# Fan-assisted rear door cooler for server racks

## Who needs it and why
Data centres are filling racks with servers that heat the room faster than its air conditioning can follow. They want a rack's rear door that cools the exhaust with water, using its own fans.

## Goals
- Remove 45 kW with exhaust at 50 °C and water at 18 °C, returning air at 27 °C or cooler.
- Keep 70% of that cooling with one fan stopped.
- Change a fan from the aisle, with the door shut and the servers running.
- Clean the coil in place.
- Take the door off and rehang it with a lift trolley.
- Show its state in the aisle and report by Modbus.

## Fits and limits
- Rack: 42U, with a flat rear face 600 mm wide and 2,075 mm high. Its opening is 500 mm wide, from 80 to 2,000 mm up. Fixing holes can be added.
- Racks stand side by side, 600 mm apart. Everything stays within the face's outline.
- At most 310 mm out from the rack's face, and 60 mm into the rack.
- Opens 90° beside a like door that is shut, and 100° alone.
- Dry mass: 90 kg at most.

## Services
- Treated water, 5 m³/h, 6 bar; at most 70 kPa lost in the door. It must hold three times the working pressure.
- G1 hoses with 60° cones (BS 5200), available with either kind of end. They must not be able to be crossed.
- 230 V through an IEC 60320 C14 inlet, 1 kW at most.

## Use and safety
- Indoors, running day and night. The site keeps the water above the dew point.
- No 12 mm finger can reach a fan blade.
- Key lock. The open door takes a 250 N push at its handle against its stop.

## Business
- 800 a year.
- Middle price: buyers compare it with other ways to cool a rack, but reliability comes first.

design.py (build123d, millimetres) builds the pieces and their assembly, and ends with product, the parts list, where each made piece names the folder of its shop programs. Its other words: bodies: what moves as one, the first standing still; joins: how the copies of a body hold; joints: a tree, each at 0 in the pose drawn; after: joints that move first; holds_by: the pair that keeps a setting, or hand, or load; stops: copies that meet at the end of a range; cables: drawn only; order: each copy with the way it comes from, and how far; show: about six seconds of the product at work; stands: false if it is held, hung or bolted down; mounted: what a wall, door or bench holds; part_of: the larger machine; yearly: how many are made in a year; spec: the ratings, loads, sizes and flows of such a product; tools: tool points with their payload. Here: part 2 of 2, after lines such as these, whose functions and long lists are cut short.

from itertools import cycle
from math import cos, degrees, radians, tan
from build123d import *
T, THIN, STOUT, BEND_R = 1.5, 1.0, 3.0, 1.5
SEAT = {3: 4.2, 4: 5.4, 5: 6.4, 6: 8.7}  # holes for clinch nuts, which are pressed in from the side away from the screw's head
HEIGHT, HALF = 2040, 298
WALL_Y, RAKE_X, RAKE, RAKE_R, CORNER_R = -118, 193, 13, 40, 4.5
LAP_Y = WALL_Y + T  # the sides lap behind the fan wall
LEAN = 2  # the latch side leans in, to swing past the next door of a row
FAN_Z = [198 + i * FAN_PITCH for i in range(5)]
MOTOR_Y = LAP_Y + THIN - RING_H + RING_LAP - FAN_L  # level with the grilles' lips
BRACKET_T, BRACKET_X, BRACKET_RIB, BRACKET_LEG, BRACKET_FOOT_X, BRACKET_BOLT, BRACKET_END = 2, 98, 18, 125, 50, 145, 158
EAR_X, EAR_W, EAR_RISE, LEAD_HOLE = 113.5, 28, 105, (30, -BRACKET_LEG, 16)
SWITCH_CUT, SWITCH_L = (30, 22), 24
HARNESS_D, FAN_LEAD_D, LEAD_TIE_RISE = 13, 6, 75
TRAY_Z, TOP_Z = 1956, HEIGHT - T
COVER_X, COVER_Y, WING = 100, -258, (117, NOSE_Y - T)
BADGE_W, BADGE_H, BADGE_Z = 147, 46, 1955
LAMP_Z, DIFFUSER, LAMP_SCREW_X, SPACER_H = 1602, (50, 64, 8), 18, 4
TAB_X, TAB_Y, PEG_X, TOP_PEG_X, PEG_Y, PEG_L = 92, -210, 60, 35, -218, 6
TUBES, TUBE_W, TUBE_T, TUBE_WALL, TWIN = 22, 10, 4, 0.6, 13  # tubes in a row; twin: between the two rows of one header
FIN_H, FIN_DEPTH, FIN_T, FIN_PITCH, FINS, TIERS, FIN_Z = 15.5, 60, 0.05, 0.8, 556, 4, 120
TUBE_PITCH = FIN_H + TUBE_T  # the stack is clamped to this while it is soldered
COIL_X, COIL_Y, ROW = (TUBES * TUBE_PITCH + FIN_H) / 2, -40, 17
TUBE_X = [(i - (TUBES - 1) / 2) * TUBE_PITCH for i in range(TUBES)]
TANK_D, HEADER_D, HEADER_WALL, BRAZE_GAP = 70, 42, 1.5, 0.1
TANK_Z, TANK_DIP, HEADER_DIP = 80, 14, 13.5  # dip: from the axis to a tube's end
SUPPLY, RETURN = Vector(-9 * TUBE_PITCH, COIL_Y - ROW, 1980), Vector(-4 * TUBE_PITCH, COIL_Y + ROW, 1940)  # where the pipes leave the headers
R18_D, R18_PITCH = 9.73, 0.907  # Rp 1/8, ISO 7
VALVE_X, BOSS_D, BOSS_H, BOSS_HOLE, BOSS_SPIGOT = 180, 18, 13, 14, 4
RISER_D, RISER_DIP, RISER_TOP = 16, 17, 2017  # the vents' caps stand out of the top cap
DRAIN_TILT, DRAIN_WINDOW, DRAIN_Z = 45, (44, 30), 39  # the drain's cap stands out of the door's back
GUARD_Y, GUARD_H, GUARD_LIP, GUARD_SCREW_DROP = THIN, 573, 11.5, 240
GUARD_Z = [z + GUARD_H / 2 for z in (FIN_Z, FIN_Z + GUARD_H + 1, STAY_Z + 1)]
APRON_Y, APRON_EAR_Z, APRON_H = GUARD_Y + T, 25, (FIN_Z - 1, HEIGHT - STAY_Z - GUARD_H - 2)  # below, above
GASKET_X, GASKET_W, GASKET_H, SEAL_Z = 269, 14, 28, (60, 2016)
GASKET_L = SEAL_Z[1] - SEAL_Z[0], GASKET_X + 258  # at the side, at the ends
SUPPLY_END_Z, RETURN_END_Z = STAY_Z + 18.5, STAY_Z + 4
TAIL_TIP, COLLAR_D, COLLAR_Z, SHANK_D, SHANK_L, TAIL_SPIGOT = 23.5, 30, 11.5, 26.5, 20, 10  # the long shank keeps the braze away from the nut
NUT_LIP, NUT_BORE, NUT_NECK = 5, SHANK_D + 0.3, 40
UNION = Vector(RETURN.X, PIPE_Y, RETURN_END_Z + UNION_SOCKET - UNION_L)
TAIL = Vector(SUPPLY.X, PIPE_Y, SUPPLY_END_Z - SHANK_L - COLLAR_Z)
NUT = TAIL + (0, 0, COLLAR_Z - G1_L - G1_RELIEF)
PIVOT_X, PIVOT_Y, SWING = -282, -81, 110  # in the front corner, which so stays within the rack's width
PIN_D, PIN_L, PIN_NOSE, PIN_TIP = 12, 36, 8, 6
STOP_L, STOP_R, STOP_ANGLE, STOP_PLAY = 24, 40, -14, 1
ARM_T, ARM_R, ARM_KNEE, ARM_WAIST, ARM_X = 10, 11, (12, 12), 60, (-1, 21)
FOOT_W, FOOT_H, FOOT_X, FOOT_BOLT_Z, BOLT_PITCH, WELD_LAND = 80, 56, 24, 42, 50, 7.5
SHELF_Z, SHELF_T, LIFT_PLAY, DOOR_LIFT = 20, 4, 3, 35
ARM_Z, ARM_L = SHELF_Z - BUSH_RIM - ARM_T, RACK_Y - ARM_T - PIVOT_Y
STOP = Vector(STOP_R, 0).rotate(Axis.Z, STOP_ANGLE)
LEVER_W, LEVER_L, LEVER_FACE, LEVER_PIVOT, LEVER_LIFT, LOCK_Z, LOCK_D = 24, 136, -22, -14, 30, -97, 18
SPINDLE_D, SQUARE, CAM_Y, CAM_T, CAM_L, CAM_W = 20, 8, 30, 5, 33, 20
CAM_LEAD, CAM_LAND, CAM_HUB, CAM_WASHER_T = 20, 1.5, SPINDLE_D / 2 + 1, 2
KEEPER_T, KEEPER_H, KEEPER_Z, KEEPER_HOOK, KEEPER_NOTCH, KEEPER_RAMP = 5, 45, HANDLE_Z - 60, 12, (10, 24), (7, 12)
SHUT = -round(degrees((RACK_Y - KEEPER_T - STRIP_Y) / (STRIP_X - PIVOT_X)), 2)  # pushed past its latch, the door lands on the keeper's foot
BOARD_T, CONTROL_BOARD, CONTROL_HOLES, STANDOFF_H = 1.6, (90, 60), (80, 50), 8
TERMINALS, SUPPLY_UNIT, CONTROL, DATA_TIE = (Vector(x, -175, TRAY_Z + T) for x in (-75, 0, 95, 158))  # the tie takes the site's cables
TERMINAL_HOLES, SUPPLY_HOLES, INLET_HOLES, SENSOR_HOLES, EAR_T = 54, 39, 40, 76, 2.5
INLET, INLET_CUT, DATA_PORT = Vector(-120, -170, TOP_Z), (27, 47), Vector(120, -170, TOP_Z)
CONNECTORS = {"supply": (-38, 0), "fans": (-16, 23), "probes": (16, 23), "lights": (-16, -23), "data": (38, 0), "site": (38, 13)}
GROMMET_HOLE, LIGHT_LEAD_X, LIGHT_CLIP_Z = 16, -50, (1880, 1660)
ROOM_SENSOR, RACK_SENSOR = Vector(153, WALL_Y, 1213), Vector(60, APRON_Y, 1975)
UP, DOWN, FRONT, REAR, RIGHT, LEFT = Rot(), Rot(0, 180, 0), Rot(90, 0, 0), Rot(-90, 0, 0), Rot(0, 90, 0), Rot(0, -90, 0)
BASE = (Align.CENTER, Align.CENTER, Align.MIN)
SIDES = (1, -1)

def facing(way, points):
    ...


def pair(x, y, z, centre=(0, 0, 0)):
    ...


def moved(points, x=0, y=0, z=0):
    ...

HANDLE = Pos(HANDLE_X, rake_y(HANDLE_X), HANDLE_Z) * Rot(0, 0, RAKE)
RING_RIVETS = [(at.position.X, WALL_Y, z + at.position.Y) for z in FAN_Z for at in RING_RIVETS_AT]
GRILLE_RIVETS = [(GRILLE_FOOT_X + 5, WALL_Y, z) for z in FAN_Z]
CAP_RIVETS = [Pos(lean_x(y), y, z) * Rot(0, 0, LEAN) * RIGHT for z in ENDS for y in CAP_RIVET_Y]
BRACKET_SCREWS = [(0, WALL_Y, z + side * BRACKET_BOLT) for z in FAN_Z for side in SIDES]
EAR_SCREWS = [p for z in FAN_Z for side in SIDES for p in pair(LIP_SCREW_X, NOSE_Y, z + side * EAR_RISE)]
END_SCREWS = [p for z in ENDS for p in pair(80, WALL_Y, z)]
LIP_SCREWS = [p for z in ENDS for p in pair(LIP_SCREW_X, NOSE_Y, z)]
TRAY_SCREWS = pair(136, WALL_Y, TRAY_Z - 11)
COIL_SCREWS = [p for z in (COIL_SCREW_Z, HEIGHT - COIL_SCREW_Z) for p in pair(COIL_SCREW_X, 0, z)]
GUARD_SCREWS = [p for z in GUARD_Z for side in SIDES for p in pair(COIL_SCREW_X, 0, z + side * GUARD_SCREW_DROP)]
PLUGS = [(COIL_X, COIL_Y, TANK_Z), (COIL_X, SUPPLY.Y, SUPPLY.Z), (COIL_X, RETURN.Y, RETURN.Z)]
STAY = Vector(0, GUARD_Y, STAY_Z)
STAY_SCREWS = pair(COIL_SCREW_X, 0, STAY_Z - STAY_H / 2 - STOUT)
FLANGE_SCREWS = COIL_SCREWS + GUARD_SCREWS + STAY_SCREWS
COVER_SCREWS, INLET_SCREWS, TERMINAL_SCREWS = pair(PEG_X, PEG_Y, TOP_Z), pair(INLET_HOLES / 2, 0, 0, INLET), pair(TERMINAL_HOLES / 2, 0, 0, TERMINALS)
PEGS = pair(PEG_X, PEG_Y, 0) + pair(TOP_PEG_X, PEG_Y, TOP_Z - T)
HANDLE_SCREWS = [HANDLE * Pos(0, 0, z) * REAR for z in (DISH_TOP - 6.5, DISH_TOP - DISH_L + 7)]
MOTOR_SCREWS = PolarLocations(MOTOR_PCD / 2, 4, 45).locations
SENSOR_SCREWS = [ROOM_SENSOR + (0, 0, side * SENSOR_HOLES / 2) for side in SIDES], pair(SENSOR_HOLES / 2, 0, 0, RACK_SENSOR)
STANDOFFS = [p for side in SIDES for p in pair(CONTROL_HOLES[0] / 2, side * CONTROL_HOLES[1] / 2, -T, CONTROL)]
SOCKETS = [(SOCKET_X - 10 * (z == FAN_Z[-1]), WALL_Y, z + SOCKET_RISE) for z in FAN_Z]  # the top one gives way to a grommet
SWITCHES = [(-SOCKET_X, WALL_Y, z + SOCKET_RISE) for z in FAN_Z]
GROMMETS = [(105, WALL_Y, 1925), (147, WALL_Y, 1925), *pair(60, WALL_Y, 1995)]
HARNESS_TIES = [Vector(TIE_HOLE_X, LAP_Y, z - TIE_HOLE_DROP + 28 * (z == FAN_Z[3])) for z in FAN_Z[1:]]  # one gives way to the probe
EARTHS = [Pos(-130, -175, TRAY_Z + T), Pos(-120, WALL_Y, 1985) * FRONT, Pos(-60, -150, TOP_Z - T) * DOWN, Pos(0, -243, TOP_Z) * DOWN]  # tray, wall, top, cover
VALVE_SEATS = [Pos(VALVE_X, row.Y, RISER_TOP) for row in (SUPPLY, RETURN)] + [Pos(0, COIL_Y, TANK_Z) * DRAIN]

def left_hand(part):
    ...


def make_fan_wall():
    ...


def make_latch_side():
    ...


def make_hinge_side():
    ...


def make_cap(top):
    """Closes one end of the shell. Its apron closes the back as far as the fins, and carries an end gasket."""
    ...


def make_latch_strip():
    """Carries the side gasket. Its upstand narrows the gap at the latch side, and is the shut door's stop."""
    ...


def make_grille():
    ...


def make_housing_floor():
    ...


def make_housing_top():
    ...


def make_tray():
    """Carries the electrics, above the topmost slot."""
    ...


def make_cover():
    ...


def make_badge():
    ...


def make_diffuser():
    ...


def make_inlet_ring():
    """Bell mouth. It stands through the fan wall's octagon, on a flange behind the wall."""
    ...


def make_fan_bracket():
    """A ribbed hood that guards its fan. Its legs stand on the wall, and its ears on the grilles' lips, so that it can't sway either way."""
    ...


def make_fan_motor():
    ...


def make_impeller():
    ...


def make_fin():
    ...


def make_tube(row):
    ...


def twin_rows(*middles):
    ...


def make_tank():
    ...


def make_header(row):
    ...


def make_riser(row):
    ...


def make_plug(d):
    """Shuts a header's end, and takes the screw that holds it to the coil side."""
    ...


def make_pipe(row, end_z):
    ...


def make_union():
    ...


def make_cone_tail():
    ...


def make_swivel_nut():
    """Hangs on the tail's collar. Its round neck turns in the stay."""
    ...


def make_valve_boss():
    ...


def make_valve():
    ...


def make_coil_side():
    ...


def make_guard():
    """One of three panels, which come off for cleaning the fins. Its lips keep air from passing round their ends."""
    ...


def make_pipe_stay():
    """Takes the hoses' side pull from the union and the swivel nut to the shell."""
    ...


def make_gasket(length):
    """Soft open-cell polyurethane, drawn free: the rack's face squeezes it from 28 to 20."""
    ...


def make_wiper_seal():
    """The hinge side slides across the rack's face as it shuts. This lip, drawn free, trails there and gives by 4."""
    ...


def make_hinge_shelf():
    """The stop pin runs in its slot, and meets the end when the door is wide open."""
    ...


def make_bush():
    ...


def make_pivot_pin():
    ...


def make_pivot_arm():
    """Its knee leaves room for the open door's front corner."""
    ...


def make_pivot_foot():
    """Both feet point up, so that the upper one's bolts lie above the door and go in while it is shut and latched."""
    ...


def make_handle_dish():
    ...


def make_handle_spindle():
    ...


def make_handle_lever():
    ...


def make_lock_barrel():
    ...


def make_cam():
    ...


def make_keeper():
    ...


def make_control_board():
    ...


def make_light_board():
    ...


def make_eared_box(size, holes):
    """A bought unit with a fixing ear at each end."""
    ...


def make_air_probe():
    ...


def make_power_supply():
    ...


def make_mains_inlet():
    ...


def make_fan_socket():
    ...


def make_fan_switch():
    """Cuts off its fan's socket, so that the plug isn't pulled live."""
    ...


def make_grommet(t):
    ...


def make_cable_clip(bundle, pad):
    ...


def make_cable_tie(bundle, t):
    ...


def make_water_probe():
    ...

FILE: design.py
def make_ring(outer, bore, height):
    with BuildPart() as ring:
        Cylinder(outer / 2, height, align=BASE)
        Hole(bore / 2)
    return ring.part


def make_earth_lug():
    with BuildPart() as lug:
        Cylinder(4.5, 0.8, align=BASE)
        Box(16, 4, 0.8, align=(Align.MIN, Align.CENTER, Align.MIN))
        Hole(2.15)
    return lug.part

# ---- Standard parts


def make_screw(d, length):
    """Button head, ISO 7380."""
    head = {3: 5.7, 4: 7.6, 5: 9.5, 6: 10.5}[d]
    with BuildPart() as screw:
        Cone(head / 2, 0.4 * d, 0.55 * d, align=BASE)
        with Locations((0, 0, -length)):
            Cylinder(d / 2, length, align=BASE)
    return screw.part


def make_rivet(grip):
    with BuildPart() as rivet:
        with Locations(UP, Pos(0, 0, -grip) * DOWN):
            Cone(2.6, 1, 1.6, align=BASE)
        with Locations((0, 0, -grip)):
            Cylinder(1.5, grip, align=BASE)
    return rivet.part


def make_pin(d, length):
    with BuildPart() as pin:
        Cylinder(d / 2, length, align=BASE)
    return pin.part


def make_clinch_nut(d):
    body, height = {3: (6.3, 1.5), 4: (7.9, 2), 5: (8.7, 2), 6: (11, 4)}[d]
    with BuildPart() as nut:
        Cylinder(body / 2, height, align=BASE)
        Cylinder(SEAT[d] / 2, 1.8)
        Hole(d / 2)
    return nut.part


def make_nut():
    with BuildPart() as nut:
        with BuildSketch():
            RegularPolygon(3.5, 6, major_radius=False)
            Circle(2, mode=Mode.SUBTRACT)
        extrude(amount=3.2)
    return nut.part


FANS = facing(REAR, [(0, MOTOR_Y, z) for z in FAN_Z])
LIGHTS = Pos(0, COVER_Y + T, LAMP_Z) * REAR
LIGHT_BOARD = LIGHTS * Pos(0, 0, DIFFUSER[2] + SPACER_H + BOARD_T) * DOWN
PIVOTS = [Pos(PIVOT_X, PIVOT_Y, ARM_Z), Pos(PIVOT_X, PIVOT_Y, HEIGHT - ARM_Z + LIFT_PLAY) * DOWN]
ARMS = [PIVOTS[0], Pos(PIVOTS[1].position - (0, 0, ARM_T))]
FIN_CORNERS = [(FIN_H - COIL_X + i * TUBE_PITCH, COIL_Y - FIN_DEPTH / 2, FIN_Z + k * FINS * FIN_PITCH) for i in range(TUBES + 1) for k in range(TIERS)]
PLUG_PLACES = [Pos(side * x, y, z) * (LEFT if side > 0 else RIGHT) for x, y, z in PLUGS for side in SIDES]
NUTS = {size: [place * Pos(0, 0, T) for place in places] for size, places in {  # each on the far face of its sheet
    3: facing(REAR, SENSOR_SCREWS[0]) + facing(FRONT, SENSOR_SCREWS[1]) + facing(DOWN, INLET_SCREWS + TERMINAL_SCREWS),
    4: facing(REAR, TRAY_SCREWS + moved(END_SCREWS + LIP_SCREWS, y=T)) + facing(DOWN, COVER_SCREWS) + facing(REAR, EAR_SCREWS),
    5: facing(FRONT, FLANGE_SCREWS), 6: facing(REAR, BRACKET_SCREWS)}.items()}

if __name__ == "__main__":
    grille, coil_side = make_grille(), make_coil_side()
    fin, front_tube, rear_tube = make_fin(), make_tube(SUPPLY), make_tube(RETURN)
    tank_plug, header_plug, boss, valve = make_plug(TANK_D), make_plug(HEADER_D), make_valve_boss(), make_valve()
    ring, fan_bracket, motor, impeller = make_inlet_ring(), make_fan_bracket(), make_fan_motor(), make_impeller()
    shelf, bush, pin, arm, foot, guard = make_hinge_shelf(), make_bush(), make_pivot_pin(), make_pivot_arm(), make_pivot_foot(), make_guard()
    end_gasket, grommet, lead_grommet = make_gasket(GASKET_L[1]), make_grommet(T), make_grommet(BRACKET_T)
    socket, switch, sensor, lug, nut = make_fan_socket(), make_fan_switch(), make_air_probe(), make_earth_lug(), make_nut()
    harness_tie, lead_tie, clip = make_cable_tie(HARNESS_D, T), make_cable_tie(FAN_LEAD_D, BRACKET_T), make_cable_clip(4, 16)
    clinch, standoff, spacer = {d: make_clinch_nut(d) for d in SEAT}, make_ring(SEAT[3], 3, STANDOFF_H), make_ring(6, 3.2, SPACER_H)
    m3x6, m3x12, m4x6, m4x8 = (make_screw(*size) for size in [(3, 6), (3, 12), (4, 6), (4, 8)])
    m5x8, m5x12, m6x8, m6x10 = (make_screw(*size) for size in [(5, 8), (5, 12), (6, 8), (6, 10)])
    ring_rivet, rivet, grille_rivet = (make_rivet(grip) for grip in (T + THIN, 2 * T, 3 * T))
    stop_pin, peg, stud = make_pin(PIN_D, STOP_L), make_pin(4, PEG_L), make_pin(4, 10)
    assembly = Compound(children=[
        Location() * make_fan_wall(),  # Fan wall-1
        Location() * make_latch_side(),  # Latch side-1

        Location() * make_hinge_side(),  # Hinge side-1
        Location() * make_cap(False),  # Bottom cap-1
        Pos(0, 0, HEIGHT) * make_cap(True),  # Top cap-1
        Location() * make_latch_strip(),  # Latch strip-1
        Location() * grille,  # Right grille-1
        Location() * left_hand(grille),  # Left grille-1
        Location() * make_housing_floor(),  # Housing floor-1
        Pos(0, 0, TOP_Z) * make_housing_top(),  # Housing top-1
        Pos(0, 0, TRAY_Z + T) * make_tray(),  # Tray-1
        Location() * make_cover(),  # Cover-1
        Pos(0, COVER_Y, BADGE_Z) * FRONT * make_badge(),  # Badge-1
        LIGHTS * make_diffuser(),  # Lamp diffuser-1
        *[Pos(0, LAP_Y + THIN, z) * FRONT * ring for z in FAN_Z],  # Inlet ring
        *[fan * fan_bracket for fan in FANS],  # Fan bracket
        *[fan * motor for fan in FANS],  # Fan motor
        *[fan * impeller for fan in FANS],  # Fan impeller
        *[place * fin for place in facing(LEFT, FIN_CORNERS)],  # Fin
        *[Pos(x, y, TANK_Z + TANK_DIP) * front_tube for x in TUBE_X for y in twin_rows(SUPPLY.Y)],  # Front tube
        *[Pos(x, y, TANK_Z + TANK_DIP) * rear_tube for x in TUBE_X for y in twin_rows(RETURN.Y)],  # Rear tube
        Pos(0, COIL_Y, TANK_Z) * make_tank(),  # Tank-1
        Pos(0, SUPPLY.Y, SUPPLY.Z) * make_header(SUPPLY),  # Supply header-1
        Pos(0, RETURN.Y, RETURN.Z) * make_header(RETURN),  # Return header-1
        *[place * tank_plug for place in PLUG_PLACES[:2]],  # Tank plug
        *[place * header_plug for place in PLUG_PLACES[2:]],  # Header plug
        Pos(SUPPLY) * make_pipe(SUPPLY, SUPPLY_END_Z),  # Supply pipe-1
        Pos(RETURN) * make_pipe(RETURN, RETURN_END_Z),  # Return pipe-1
        Pos(TAIL) * make_cone_tail(),  # Cone tail-1
        Pos(NUT) * make_swivel_nut(),  # Swivel nut-1
        Pos(UNION) * make_union(),  # Union-1
        Pos(VALVE_X, SUPPLY.Y, SUPPLY.Z + RISER_DIP) * make_riser(SUPPLY),  # Supply riser-1
        Pos(VALVE_X, RETURN.Y, RETURN.Z + RISER_DIP) * make_riser(RETURN),  # Return riser-1
        *[seat * boss for seat in VALVE_SEATS],  # Valve boss
        *[seat * Pos(0, 0, BOSS_H) * valve for seat in VALVE_SEATS],  # Bleed valve
        Location() * coil_side,  # Right coil side-1
        Location() * left_hand(coil_side),  # Left coil side-1

        *[Pos(0, GUARD_Y + THIN, z) * FRONT * guard for z in GUARD_Z],  # Coil guard
        Pos(STAY) * make_pipe_stay(),  # Pipe stay-1
        Pos(GASKET_X + GASKET_W / 2, T, sum(SEAL_Z) / 2) * make_gasket(GASKET_L[0]),  # Side gasket-1
        *[Pos(GASKET_X - GASKET_L[1] / 2, APRON_Y, z + side * GASKET_W / 2) * RIGHT * end_gasket for z, side in zip(SEAL_Z, SIDES)],  # End gasket
        Pos(0, 0, SEAL_Z[0]) * make_wiper_seal(),  # Wiper seal-1
        *[Pos(0, 0, z) * shelf for z in (SHELF_Z, HEIGHT - SHELF_Z - SHELF_T)],  # Hinge shelf
        *[place * Pos(0, 0, ARM_T + play) * bush for place, play in zip(PIVOTS, (0, LIFT_PLAY))],  # Bush
        *[place * arm for place in ARMS],  # Pivot arm
        *[place * Pos(FOOT_X, ARM_L + ARM_T / 2, -WELD_LAND) * FRONT * foot for place in ARMS],  # Pivot foot
        *[place * pin for place in PIVOTS],  # Pivot pin
        *[Pos(STOP) * place * stop_pin for place in PIVOTS],  # Stop pin
        HANDLE * make_handle_dish(),  # Handle dish-1
        HANDLE * make_handle_spindle(),  # Handle spindle-1
        HANDLE * make_handle_lever(),  # Handle lever-1
        HANDLE * Pos(0, LEVER_FACE - 0.5, LOCK_Z) * REAR * make_lock_barrel(),  # Lock barrel-1
        HANDLE * Pos(0, CAM_Y + CAM_T, 0) * FRONT * Rot(0, 0, 180) * make_cam(),  # Cam-1
        HANDLE * Pos(0, CAM_Y + CAM_T, 0) * REAR * make_ring(15, 5.3, CAM_WASHER_T),  # Cam washer-1
        HANDLE * Pos(0, CAM_Y + CAM_T + CAM_WASHER_T, 0) * REAR * m5x12,  # Cam screw-1
        Pos(0, 0, KEEPER_Z) * make_keeper(),  # Keeper-1
        Pos(INLET) * make_mains_inlet(),  # Mains inlet-1
        Pos(TERMINALS) * make_eared_box((64, 24, 20), TERMINAL_HOLES),  # Terminal block-1
        Pos(SUPPLY_UNIT) * make_power_supply(),  # Power supply-1
        Pos(CONTROL + (0, 0, STANDOFF_H - T)) * make_control_board(),  # Control board-1
        LIGHT_BOARD * make_light_board(),  # Light board-1
        *[place * socket for place in facing(FRONT, SOCKETS)],  # Fan socket
        *[place * switch for place in facing(FRONT, SWITCHES)],  # Fan switch
        *[place * grommet for place in facing(FRONT, GROMMETS) + [Pos(DATA_PORT)]],  # Grommet
        *[fan * Pos(LEAD_HOLE) * REAR * lead_grommet for fan in FANS],  # Lead grommet
        *[place * harness_tie for place in facing(REAR, HARNESS_TIES) + [Pos(DATA_TIE)]],  # Harness tie
        *[fan * Pos(0, -LEAD_TIE_RISE) * lead_tie for fan in FANS],  # Lead tie
        *[Pos(LIGHT_LEAD_X, COVER_Y + T, z) * REAR * clip for z in LIGHT_CLIP_Z],  # Cable clip
        *[place * sensor for place in (Pos(ROOM_SENSOR) * FRONT * Rot(0, 0, 90), Pos(RACK_SENSOR) * REAR)],  # Air probe
        Pos(0, RETURN.Y, RETURN.Z) * make_water_probe(),  # Water probe-1
        *[place * Pos(0, 0, -T) * stud for place in EARTHS],  # Earth stud
        *[place * lug for place in EARTHS],  # Earth lug
        *[place * Pos(0, 0, 0.8) * nut for place in EARTHS],  # Earth nut
        *[Pos(p) * standoff for p in STANDOFFS],  # Board standoff
        *[place * clinch[3] for place in NUTS[3]],  # Unit nut
        *[place * clinch[4] for place in NUTS[4]],  # Housing nut
        *[place * clinch[5] for place in NUTS[5]],  # Flange nut
        *[place * clinch[6] for place in NUTS[6]],  # Bracket nut
        *[LIGHTS * Pos(p) * spacer for p in pair(LAMP_SCREW_X, 0, DIFFUSER[2])],  # Spacer
        *[Pos(p) * peg for p in PEGS],  # Cover peg
        *[place * ring_rivet for place in facing(FRONT, RING_RIVETS)],  # Ring rivet
        *[place * grille_rivet for place in facing(REAR, [p for x, _, z in GRILLE_RIVETS for p in pair(x, LAP_Y + T, z)])],  # Grille rivet
        *[place * rivet for place in CAP_RIVETS],  # Cap rivet
        *[fan * place * Pos(0, 0, -BRACKET_T) * DOWN * m4x8 for fan in FANS for place in MOTOR_SCREWS],  # Motor screw
        *[place * m6x10 for place in facing(FRONT, moved(BRACKET_SCREWS, y=-BRACKET_T))],  # Bracket screw
        *[place * m4x8 for place in facing(FRONT, moved(EAR_SCREWS, y=-BRACKET_T))],  # Ear screw
        *[place * m4x8 for place in facing(FRONT, moved(END_SCREWS, y=-T) + LIP_SCREWS)],  # Housing screw
        *[place * m4x8 for place in facing(FRONT, moved(TRAY_SCREWS, y=-T))],  # Tray screw
        *[Pos(p) * m4x8 for p in moved(COVER_SCREWS, z=T)],  # Cover screw
        *[place * Pos(0, 0, T) * m4x6 for place in HANDLE_SCREWS],  # Handle screw
        *[place * Pos(0, 0, -THIN) * DOWN * m6x8 for place in PLUG_PLACES],  # Plug screw
        *[place * m5x8 for place in facing(REAR, moved(COIL_SCREWS, y=APRON_Y))],  # Coil screw
        *[place * m5x8 for place in facing(REAR, moved(GUARD_SCREWS, y=2 * THIN))],  # Guard screw
        *[place * m5x12 for place in facing(REAR, moved(STAY_SCREWS, y=THIN + STOUT))],  # Stay screw
        *[place * m3x6 for place in facing(FRONT, moved(SENSOR_SCREWS[0], y=-EAR_T)) + facing(REAR, moved(SENSOR_SCREWS[1], y=EAR_T))],  # Probe screw
        *[Pos(p) * m3x6 for p in moved(INLET_SCREWS, z=EAR_T)],  # Inlet screw
        *[Pos(p) * m3x6 for p in moved(TERMINAL_SCREWS, z=EAR_T) + moved(STANDOFFS, z=STANDOFF_H + BOARD_T)],  # Unit screw
        *[place * m3x6 for place in facing(DOWN, pair(SUPPLY_HOLES / 2, 0, -T, SUPPLY_UNIT))],  # Supply screw
        *[LIGHT_BOARD * Pos(p) * DOWN * m3x12 for p in pair(LAMP_SCREW_X, 0, 0)],  # Light screw
    ])

# ---- Product

GREY, BLACK, SILVER = "#d4d5d6 paint", "#242424 paint", "#b4b3b0 paint"
STEEL, GALVANISED, PLATE, BRASS = "steel DC01", "galvanised steel DX51D", "structural steel S355", "brass CW617N"
FAN = "EC centrifugal fan 225 x 99 230 V 170 W 810 CFM 800 Pa"  # runs on mains; the control board only sets its speed, by 0 to 10 V
SWING_HANDLE = "swing handle with lock, 160 x 34, spindle 8 square, brass inserts M4"
X, Y, Z = Vector(1, 0, 0), Vector(0, 1, 0), Vector(0, 0, 1)
INWARD = Y.rotate(Axis.Z, RAKE)


def made(name, material, finish, **more):
    return {name: {"folder": name.lower().replace(" ", "_"), "material": material, "finish": finish, **more}}


def bought(name, what, finish="zinc steel", **more):
    return {name: {"bought": what, "finish": finish, **more}}


def thread(d, pitch, start, end, male=False):
    return {"male": male, "d": d, "pitch": pitch, "from": start, "to": end}


def copies(name, count, first=1, step=1):
    return [f"{name}-{first + i * step}" for i in range(count)]


def put(names, way=None, travel=30, path=None):
    step = {"put": [names] if isinstance(names, str) else names}
    return step | ({"path": path} if path else {"from": way, "travel": travel} if way else {})


def group(name, *steps):
    return {"group": name, "steps": list(steps)}


def members(step):
    return [c for inner in step.get("steps", []) for c in members(inner)] + [c for c in step.get("put", []) if c[0] != "@"]


def cable(d, colour, *points):
    return {"d": d, "finish": f"{colour} rubber", "through": [["door", Vector(p), way.normalized()] for p, way in points]}


def tied(i, x=0, y=0):
    """A place in the loop of a harness tie."""
    return HARNESS_TIES[i] + (x, HARNESS_D / 2 + 2 + y, 0)


def bus(d, grommet, lane, *lead):
    """A cable from the tray, through the wall and down behind it from socket to socket, tied clear of the fans' mouths."""
    backs = [Vector(socket) + (lane, 16, 0) for socket in SOCKETS]
    entry = Vector(grommet)
    first = cable(d, "grey", *lead, (entry, Y), ((entry + backs[-1]) / 2 + Y * 20, backs[-1] - entry - Y * 16), (backs[-1] + Z * 4, -Y))
    return [first] + [
        cable(d, "grey", (upper - Z * 4, Y), (upper + (18, 14, -25), X - Z), (tied(i, lane * 0.4) + Z * 160, -Z), (tied(i, lane * 0.4), -Z),
              (lower + (20, 14, 20), -X - Z), (lower + Z * 4, -Y)) for i, (lower, upper) in enumerate(zip(backs, backs[1:]))]


def on_board(pad):
    return CONTROL + CONNECTORS[pad] + Z * (STANDOFF_H - T + BOARD_T)


pieces = (
    made("Fan wall", STEEL, GREY) | made("Latch side", STEEL, GREY) | made("Hinge side", STEEL, GREY)
    | made("Bottom cap", STEEL, GREY) | made("Top cap", STEEL, GREY) | made("Latch strip", STEEL, GREY)
    | made("Right grille", STEEL, BLACK) | made("Left grille", STEEL, BLACK)
    | made("Housing floor", STEEL, BLACK) | made("Housing top", STEEL, BLACK) | made("Tray", STEEL, BLACK)
    | made("Cover", STEEL, SILVER) | made("Badge", "acrylic", "#10247c plastic") | made("Lamp diffuser", "acrylic", "#1010f0 plastic")
    | made("Inlet ring", STEEL, BLACK) | made("Fan bracket", STEEL, BLACK)
    | made("Fin", "copper", "copper") | made("Front tube", "copper", "copper") | made("Rear tube", "copper", "copper")
    | made("Tank", "copper", "copper") | made("Supply header", "copper", "copper") | made("Return header", "copper", "copper")
    | made("Tank plug", BRASS, "brass") | made("Header plug", BRASS, "brass") | made("Union", BRASS, "brass") | made("Valve boss", BRASS, "brass")
    | made("Cone tail", BRASS, "brass") | made("Swivel nut", BRASS, "brass")
    | made("Supply pipe", "copper", "copper") | made("Return pipe", "copper", "copper")
    | made("Supply riser", "copper", "copper") | made("Return riser", "copper", "copper")
    | made("Right coil side", GALVANISED, "zinc steel") | made("Left coil side", GALVANISED, "zinc steel")
    | made("Coil guard", GALVANISED, "zinc steel") | made("Pipe stay", GALVANISED, "zinc steel")
    | made("Side gasket", "foam", "black foam") | made("End gasket", "foam", "black foam") | made("Wiper seal", "rubber EPDM", "black rubber")
    | made("Hinge shelf", PLATE, GREY) | made("Bush", "phosphor bronze", "bronze")
    | made("Pivot arm", PLATE, "zinc steel") | made("Pivot foot", PLATE, "zinc steel") | made("Pivot pin", PLATE, "zinc steel")
    | made("Cam", PLATE, "zinc steel") | made("Keeper", "mild steel S235", "zinc steel")
    | made("Control board", "FR4", "green plastic") | made("Light board", "FR4", "green plastic")
    | bought("Fan motor", FAN, "black paint", material="aluminium A380", grams=700,
             threads=[thread(4, 0.7, p.position, p.position + Z * 9) for p in MOTOR_SCREWS])
    | bought("Fan impeller", FAN, "#1414c8 plastic", material="PA6-GF30", grams=800)
    | bought("Handle dish", SWING_HANDLE, "#262626 plastic", material="PA6-GF30", grams=70,
             threads=[thread(4, 0.7, (HANDLE.inverse() * p).position, (HANDLE.inverse() * p).position - Y * 6) for p in HANDLE_SCREWS])
    | bought("Handle spindle", SWING_HANDLE, "#262626 paint", material="zinc", grams=70,
             threads=[thread(5, 0.8, Y * (CAM_Y + CAM_T), Y * (CAM_Y + CAM_T - 12))])
    | bought("Handle lever", SWING_HANDLE, "#2e2e2e plastic", material="PA6-GF30", grams=60)
    | bought("Lock barrel", SWING_HANDLE, "chrome", material="zinc", grams=20)
    | bought("Bleed valve", "capped stem bleed valve R1/8, EPDM seat", "brass", material=BRASS, grams=18,
             threads=[thread(R18_D, R18_PITCH, [0, 0, 0], [0, 0, -7], True)])
    | bought("Mains inlet", "C14 inlet with switch and fuse 250 V 10 A", "black plastic", material="PA6 V0", grams=35)
    | bought("Terminal block", "terminal block 3 poles 250 V 16 A, finger-safe", "grey plastic", material="PA6 V0", grams=40)
    | bought("Power supply", "enclosed power supply 230 V to 12 V 15 W", "aluminium", material="aluminium 5052-H32", grams=130,
             threads=[thread(3, 0.5, p, p + Z * 6) for p in pair(SUPPLY_HOLES / 2, 0, 0)])
    | bought("Fan socket", "snap-in panel socket with plug, 6 poles 250 V 10 A", "black plastic", material="PA6 V0", grams=15)
    | bought("Fan switch", "snap-in rocker switch 30 x 22, 2 poles 250 V 10 A", "black plastic", material="PA6 V0", grams=15)

    | bought("Grommet", "grommet 16 x 10", "black rubber", material="rubber EPDM", grams=1)
    | bought("Lead grommet", "grommet 16 x 10, sheet 2", "black rubber", material="rubber EPDM", grams=1)
    | bought("Harness tie", "push-mount cable tie for a hole of 4.5, sheet 1.5", "black plastic", material="PA6 V0", grams=0.8)
    | bought("Lead tie", "push-mount cable tie for a hole of 4.5, sheet 2", "black plastic", material="PA6 V0", grams=0.6)
    | bought("Cable clip", "self-adhesive cable clip 16 x 16", "white plastic", material="PA6 V0", grams=0.6)
    | bought("Air probe", "air temperature probe NTC 10k", "black plastic", material="ABS V0", grams=12)
    | bought("Water probe", "pipe temperature probe NTC 10k", "black plastic", material="PA6", grams=6)
    | bought("Earth lug", "ring terminal M4, toothed", "tin", material="copper", grams=0.7)
    | bought("Spacer", "spacer 6 x 3.2 x 4", "white plastic", material="PA6", grams=0.1)
    | bought("Cam washer", "washer 15 x 5.3 x 2, DIN 7349", material="mild steel S235", grams=2.4)
    | bought("Earth stud", "STUD M4x10") | bought("Earth nut", "ISO4032 M4") | bought("Cover peg", "STUD M4x6")
    | bought("Board standoff", "STANDOFF M3x8") | bought("Unit nut", "CLINCH M3") | bought("Housing nut", "CLINCH M4")
    | bought("Flange nut", "CLINCH M5") | bought("Bracket nut", "CLINCH M6")
    | bought("Stop pin", "ISO2338 12x24")  # of a weldable steel, plated with its arm
    # The rivets are blind ones, set from the side of their head
    | bought("Ring rivet", "RIVET 3x2.5", "blackened steel") | bought("Grille rivet", "RIVET 3x4.5", "blackened steel")
    | bought("Cap rivet", "RIVET 3x3")
)
for standard, finish, names in [  # the screws of motors, brackets and cam carry a locking patch
    ("ISO7380 M3x6", "blackened steel", ["Probe screw", "Inlet screw", "Unit screw", "Supply screw"]),
    ("ISO7380 M3x12", "zinc steel", ["Light screw"]),
    ("ISO7380 M4x6", "zinc steel", ["Handle screw"]),
    ("ISO7380 M4x8", "blackened steel", ["Housing screw", "Tray screw", "Cover screw", "Motor screw", "Ear screw"]),
    ("ISO7380 M5x8", "zinc steel", ["Coil screw", "Guard screw"]),
    ("ISO7380 M5x12", "zinc steel", ["Cam screw", "Stay screw"]),
    ("ISO7380 M6x8", "zinc steel", ["Plug screw"]),
    ("ISO7380 M6x10", "zinc steel", ["Bracket screw"]),
]:
    for name in names:
        pieces |= bought(name, standard, finish)

fan_numbers = range(1, len(FAN_Z) + 1)
fin_layers = [copies("Fin", TIERS, i * TIERS + 1) for i in range(TUBES + 1)]
tube_layers = [copies("Front tube", 2, 2 * i + 1) + copies("Rear tube", 2, 2 * i + 1) for i in range(TUBES)]

brazed = (
    [[end, "Tank-1"] for end in copies("Tank plug", 2) + ["Valve boss-3"]]
    + [[end, "Supply header-1"] for end in copies("Header plug", 2) + ["Supply riser-1", "Supply pipe-1"]]
    + [[end, "Return header-1"] for end in copies("Header plug", 2, 3) + ["Return riser-1", "Return pipe-1"]]
    + [["Valve boss-1", "Supply riser-1"], ["Valve boss-2", "Return riser-1"], ["Cone tail-1", "Supply pipe-1"], ["Union-1", "Return pipe-1"]]
)
soldered = (  # the tubes come tinned; the clamped core is baked with its headers at 260 C, which leaves the tubes hard
    [[fin_copy, tube] for i, layer in enumerate(tube_layers) for tube in layer for fin_copy in fin_layers[i] + fin_layers[i + 1]]
    + [[tube, header] for name, top in (("Front tube", "Supply header-1"), ("Rear tube", "Return header-1"))
       for tube in copies(name, 2 * TUBES) for header in ("Tank-1", top)]
)
clinched = {
    "Fan wall-1": [(copies("Bracket nut", 10) + copies("Housing nut", 2) + copies("Unit nut", 2) + ["Earth stud-2"], Y)],
    "Latch side-1": [(copies("Flange nut", 9, 1, 2), -Y)],
    "Hinge side-1": [(copies("Flange nut", 9, 2, 2), -Y)],
    "Bottom cap-1": [(copies("Housing nut", 2, 3), Y)],
    "Top cap-1": [(copies("Housing nut", 2, 5), Y), (copies("Unit nut", 2, 3), -Y)],
    "Housing floor-1": [(copies("Housing nut", 2, 7), Y), (copies("Cover peg", 2), -Z)],
    "Housing top-1": [(copies("Housing nut", 2, 9), Y), (copies("Housing nut", 2, 11) + copies("Unit nut", 2, 5) + copies("Cover peg", 2, 3), -Z),
                      (["Earth stud-3"], Z)],
    "Right grille-1": [(copies("Housing nut", 10, 13, 2), Y)],
    "Left grille-1": [(copies("Housing nut", 10, 14, 2), Y)],
    "Tray-1": [(copies("Board standoff", 4) + copies("Unit nut", 2, 7) + ["Earth stud-1"], -Z)],
    "Cover-1": [(["Earth stud-4"], Z)],
}
pressed = [[f"Bush-{i}", f"Hinge shelf-{i}"] for i in (1, 2)] + [[part, host] for host, lots in clinched.items() for parts, _ in lots for part in parts]
glued = (
    [["Badge-1", "Cover-1"], ["Lamp diffuser-1", "Cover-1"], ["Water probe-1", "Return header-1"]] + [[c, "Cover-1"] for c in copies("Cable clip", 2)]
    + [["Side gasket-1", "Latch strip-1"], ["End gasket-1", "Bottom cap-1"], ["End gasket-2", "Top cap-1"], ["Wiper seal-1", "Hinge side-1"]]
)
welded = (
    [["Latch side-1", "Fan wall-1"], ["Hinge side-1", "Fan wall-1"], ["Latch strip-1", "Latch side-1"]]  # by spots
    + [[shelf_copy, "Hinge side-1"] for shelf_copy in copies("Hinge shelf", 2)]  # by TIG
    + [[f"{part}-{i}", f"Pivot arm-{i}"] for part in ("Pivot foot", "Pivot pin", "Stop pin") for i in (1, 2)]  # by MIG; the pins at their flush end
)

snapped = (
    [[part, "Fan wall-1"] for part in copies("Fan socket", 5) + copies("Fan switch", 5) + copies("Grommet", 4) + copies("Harness tie", 4)]
    + [["Grommet-5", "Housing top-1"], ["Harness tie-5", "Tray-1"]]
    + [[f"{part}-{i}", f"Fan bracket-{i}"] for i in fan_numbers for part in ("Lead tie", "Lead grommet")]
)
joins = {"solder": brazed + soldered, "press": pressed, "glue": glued, "weld": welded, "snap": snapped}


def sheet(host, *steps):
    """A sheet with its clinched parts, and what else is fitted to it on the bench."""
    return group(host[:-2].lower(), put(host), *[put(parts, way, 15) for parts, way in clinched[host]], *steps)


def earth(i, way):
    return put(f"Earth lug-{i}", way, 15), put(f"Earth nut-{i}", way, 15)


def header(name, i, *end):
    """A header with its plugs, vent and pipe, brazed on the bench."""
    return group(f"{name.lower()} header", put(f"{name} header-1"), put(f"Header plug-{2 * i - 1}", X), put(f"Header plug-{2 * i}", -X),
                 put(f"{name} riser-1", Z), put(f"Valve boss-{i}", Z), put(f"{name} pipe-1", Y), *end)


drain_way = (-Z).rotate(Axis.X, DRAIN_TILT)
coil = group(
    "coil", put(fin_layers[0]), *[put(layer, X) for layers in zip(tube_layers, fin_layers[1:]) for layer in layers],
    group("tank", put("Tank-1"), put("Tank plug-1", X), put("Tank plug-2", -X), put("Valve boss-3", drain_way)), put("@tank", -Z),
    header("Return", 2, put("Union-1", -Z)), put("@return header", Z, 80),
    header("Supply", 1, group("tail", put("Cone tail-1"), put("Swivel nut-1", Z, 40)), put("@tail", -Z)), put("@supply header", Z),
    put(copies("Bleed valve", 2) + ["Water probe-1"], Z, 80),
    put("Right coil side-1", X), put("Left coil side-1", -X), put(copies("Plug screw", 3, 1, 2), X, 40), put(copies("Plug screw", 3, 2, 2), -X, 40))
tray = sheet(
    "Tray-1", put(["Terminal block-1", "Power supply-1", "Control board-1", "Harness tie-5"], Z), *earth(1, Z),
    put(copies("Unit screw", 6), Z, 40), put(copies("Supply screw", 2), -Z))
fans = [group(f"fan {i}", put(f"Fan bracket-{i}"), put(f"Lead tie-{i}", Y), put(f"Lead grommet-{i}", -Z, 15),
              put([f"Fan motor-{i}", f"Fan impeller-{i}"], Y, 140), put(copies("Motor screw", 4, 4 * i - 3), -Y)) for i in fan_numbers]
top = sheet("Housing top-1", put(["Mains inlet-1", "Grommet-5"], Z, 40), put(copies("Inlet screw", 2), Z), *earth(3, -Z))
cover = sheet(
    "Cover-1", put("Badge-1", -Y), put(["Lamp diffuser-1", *copies("Cable clip", 2)], Y, 50), put(copies("Spacer", 2), Y, 50),
    put("Light board-1", Y, 50), put(copies("Light screw", 2), Y, 50), *earth(4, -Z))
door = group(
    "door", sheet("Fan wall-1"), put("@fan wall"), sheet("Latch side-1"), sheet("Hinge side-1"), put(["@latch side", "@hinge side"], Y),
    put("Hinge shelf-1", -Z), put("Hinge shelf-2", Z), put("Latch strip-1", Y), put("Bush-1", -Z, 40), put("Bush-2", Z, 40),
    put(["Handle dish-1", "Handle spindle-1", "Handle lever-1", "Lock barrel-1"], -INWARD, 70), put(copies("Handle screw", 2), INWARD, 120),
    put("Cam-1", INWARD, 100), put("Cam washer-1", INWARD, 100), put("Cam screw-1", INWARD, 100),
    put(copies("Inlet ring", 5) + copies("Harness tie", 4), Y, 170), *earth(2, -Y),
    put(copies("Ring rivet", 20) + copies("Fan socket", 5) + copies("Fan switch", 5) + copies("Grommet", 4) + ["Air probe-1"], -Y, 50),
    put(copies("Probe screw", 2), -Y, 50), tray, put("@tray", -Y, 40), put(copies("Tray screw", 2), -Y, 130),
    sheet("Right grille-1"), put("@right grille", path=[X * 30, Y * -130]), sheet("Left grille-1"), put("@left grille", path=[X * -30, Y * -130]),
    put(copies("Grille rivet", 10), Y, 140), coil, put("@coil", Y, 130),
    sheet("Bottom cap-1"), put("@bottom cap", -Z, 130), sheet("Top cap-1"), put("@top cap", Z, 150), put(copies("Cap rivet", 4), X.rotate(Axis.Z, LEAN)),
    put(copies("Coil screw", 4) + ["Air probe-2"], Y, 70), put("Bleed valve-3", drain_way, 40),
    sheet("Housing floor-1"), put("@housing floor", -Z), top, put("@housing top", Z, 40), put(copies("Housing screw", 8), -Y, 140),
    *fans, put([f"@fan {i}" for i in fan_numbers], -Y, 140), put(copies("Bracket screw", 10) + copies("Ear screw", 20), -Y, 140),
    put("Coil guard-3", path=[Y * 12, Z * -620, Y * 70]), put("Pipe stay-1", path=[Y * 0.1, Z * -32, Y * 70]), put(copies("Coil guard", 2), Y),
    put(copies("Guard screw", 12) + copies("Stay screw", 2) + copies("Probe screw", 2, 3), Y, 80),
    put(["Side gasket-1", "Wiper seal-1"], Y), put(copies("End gasket", 2), Y),
    cover, put("@cover", path=[Z * (PEG_L - 1), Y * -60]), put(copies("Cover screw", 2), Z))

bodies = {
    "spindle": ["Handle spindle-1", "Cam-1", "Cam washer-1", "Cam screw-1"],
    "lever": ["Handle lever-1", "Lock barrel-1"],
    "swivel": ["Swivel nut-1"],
    **{f"impeller {i}": [f"Fan impeller-{i}"] for i in fan_numbers},
}
moving = [copy for body in bodies.values() for copy in body]

signal_way = Vector(GROMMETS[2])
cores = [(-8, "brown"), (0, "blue"), (8, "green")]
cables = [
    *[cable(2.5, colour, (INLET + (x, 0, -28), -Z), (TERMINALS + (x, 6, 20), -Z)) for x, colour in cores],
    # Paint is masked off under the lugs, and under the rivets and screws that earth grilles, caps, floor, coil and guard
    # The cover's earth wire and light lead have a loop of slack, so that it lifts off
    *[cable(2.5, "green", (TERMINALS + (8, -6, 20), Z), ((lug_at * Pos(14, 0, 0.8)).position, -Plane(lug_at).z_dir)) for lug_at in EARTHS],
    *[cable(2.5, colour, (TERMINALS + (x, -12, 10), -Y), (SUPPLY_UNIT + (-16 - x, -25.5, 12), Y)) for x, colour in cores],
    *[cable(1.5, colour, (SUPPLY_UNIT + (31, y, 20), X), (on_board("supply") + Y * y, -Z)) for y, colour in ((-1.25, "red"), (1.25, "black"))],
    *bus(7, GROMMETS[3], -8, (TERMINALS + (15, 12, 12), Y)),  # mains, three cores
    *bus(5, signal_way, 8, (on_board("fans"), Z)),  # speed setting, speed signals and their return
    # Live and neutral go from the mains bus to each fan's switch, and back to its socket
    *[cable(5, "grey", (Vector(socket) + (-14, 16, 0), Y), ((Vector(socket) + Vector(switch)) / 2 + (0, 30, -10), -X),
            (Vector(switch) + Y * SWITCH_L, -Y)) for socket, switch in zip(SOCKETS, SWITCHES)],
    *[cable(FAN_LEAD_D, "black", (Vector(socket) + (-20, -6, 0), -X), ((42, -190, z + BRACKET_END), -Y), ((fan * Pos(LEAD_HOLE)).position, -Z),
            ((0, MOTOR_Y + FAN_LEAD_D / 2 + 2, z + LEAD_TIE_RISE), -Z), ((0, MOTOR_Y + 8, z + 40), -Z)) for socket, fan, z in zip(SOCKETS, FANS, FAN_Z)],
    cable(3, "black", (on_board("lights"), Z), *[((LIGHT_LEAD_X, COVER_Y + T + 4, z), -Z) for z in (TRAY_Z, *LIGHT_CLIP_Z, LAMP_Z - 30)],
          ((0, LIGHT_BOARD.position.Y - BOARD_T - 1, LAMP_Z - DIFFUSER[1] / 2), Z)),
    *[cable(2, "black", *run, (signal_way + Z * 3, -Y), (on_board("probes"), -Z)) for run in (
        [(ROOM_SENSOR + Y * 5, Y), (tied(2, 1, 4.5), Z), (tied(3, 1, 4.5), Z), ((170, WALL_Y + 12, 1950), Z)],
        [(RACK_SENSOR - Y * 5, -Y), ((RACK_SENSOR.X, SUPPLY.Y, SUPPLY.Z + HEADER_D / 2 + 8), -Y)],
        [((0, RETURN.Y, RETURN.Z + HEADER_D / 2 + 5), Z), ((20, SUPPLY.Y, SUPPLY.Z + HEADER_D / 2 + 8), -Y)])],
]


def spin(turns):
    return {f"fan {i}": 360 * turns for i in fan_numbers}


product = {
    "name": "Fan-assisted rear door cooler",
    "yearly": 800,
    "pieces": pieces,
    "bodies": {"rack": ["Keeper-1"], "door": [copy for copy in members(door) if copy not in moving], **bodies},
    "joins": [[*two, how] for how, twos in joins.items() for two in twos],
    "joints": [
        {"name": "swing", "type": "hinge", "on": "rack", "moves": "door", "at": [PIVOT_X, PIVOT_Y, SHELF_Z], "axis": -Z, "range": [SHUT, SWING],
         "after": {"lift": LEVER_LIFT, "latch": 90}},
        # Folded into its dish the lever can't turn, and the lock's catch keeps it there; lifted, only the hand holds it
        {"name": "latch", "type": "hinge", "on": "door", "moves": "spindle", "at": HANDLE.position, "axis": -INWARD, "range": [0, 90],
         "after": {"lift": LEVER_LIFT}, "holds_by": ["Handle lever-1", "Handle dish-1"]},
        {"name": "lift", "type": "hinge", "on": "spindle", "moves": "lever", "at": HANDLE.position + INWARD * LEVER_PIVOT,
         "axis": -X.rotate(Axis.Z, RAKE), "range": [0, LEVER_LIFT], "holds_by": ["Handle lever-1", "Handle dish-1"]},
        # Pushed up the tail's shank, as far as the pipe's end, the nut falls back onto the collar
        {"name": "swivel", "type": "turn-slide", "on": "door", "moves": "swivel", "at": NUT, "axis": Z, "range": {"slide": [0, SHANK_L - NUT_LIP]},
         "holds_by": "hand"},
        *[{"name": f"fan {i}", "type": "hinge", "on": "door", "moves": f"impeller {i}", "at": fan.position, "axis": -Y} for i, fan in zip(fan_numbers, FANS)],
    ],
    "stops": [{"joint": "swing", "at": SHUT, "between": ["Latch strip-1", "Keeper-1"]},
              {"joint": "swing", "at": SWING, "between": ["Hinge shelf-1", "Stop pin-1"]}],
    "order": [
        group("lower pivot", put("Pivot arm-1"), put(["Pivot pin-1", "Stop pin-1"], Z), put("Pivot foot-1", Y)), put("@lower pivot"),
        put("Keeper-1", -Y), door, put("@door", path=[Z * DOOR_LIFT, Y * -190]),
        group("upper pivot", put("Pivot arm-2"), put(["Pivot pin-2", "Stop pin-2"], -Z), put("Pivot foot-2", Y)), put("@upper pivot", Z, 60),
    ],
    "show": [
        {"light": True, "move": spin(3), "seconds": 1.5, "steady": True},
        {"move": {"lift": LEVER_LIFT}, "seconds": 0.6},
        {"move": {"latch": 90}, "seconds": 0.7},
        {"move": {"swing": SWING, **spin(6)}, "seconds": 1.8},
        {"move": {"swing": 0, **spin(9)}, "seconds": 1.6},
        {"move": {"latch": 0}, "seconds": 0.5},
        {"move": {"lift": 0}, "seconds": 0.4},
    ],
    "cables": cables,
    "spec": {
        "size": [2 * HALF, None, HEIGHT], "grams": 111000, "volts": 230, "watts": 850,
        "mates": [["Swivel nut-1", "G1"], ["Union-1", "G1"], ["Mains inlet-1", "C14"]],  # the door's cord has an angled, locking C13
        # The drained door is strapped to a lift trolley whose platform lies under its bottom cap, freed of its upper pivot and raised off the lower pin
        "swap": {"pull": Z, "grip": "Bottom cap-1", "release": "latch", "tools": True},
        "air": {"in": Y, "watts": 55000, "rise": 27, "inlet": 50},
        "loop": {"of": "water", "lpm": 83, "bar": 6, "inlet": 18, "drop_bar": 0.59},
        "flows": [{"of": "water", "bar": 6, "in": TAIL + Z * 5, "out": UNION + Z * 8, "bore": TUBE_T - 2 * TUBE_WALL}],
    },
    "stands": False,
    "mounted": ["Pivot foot-1", "Pivot foot-2", "Keeper-1"],  # on a rack that is bolted down
    "part_of": "server rack",
}
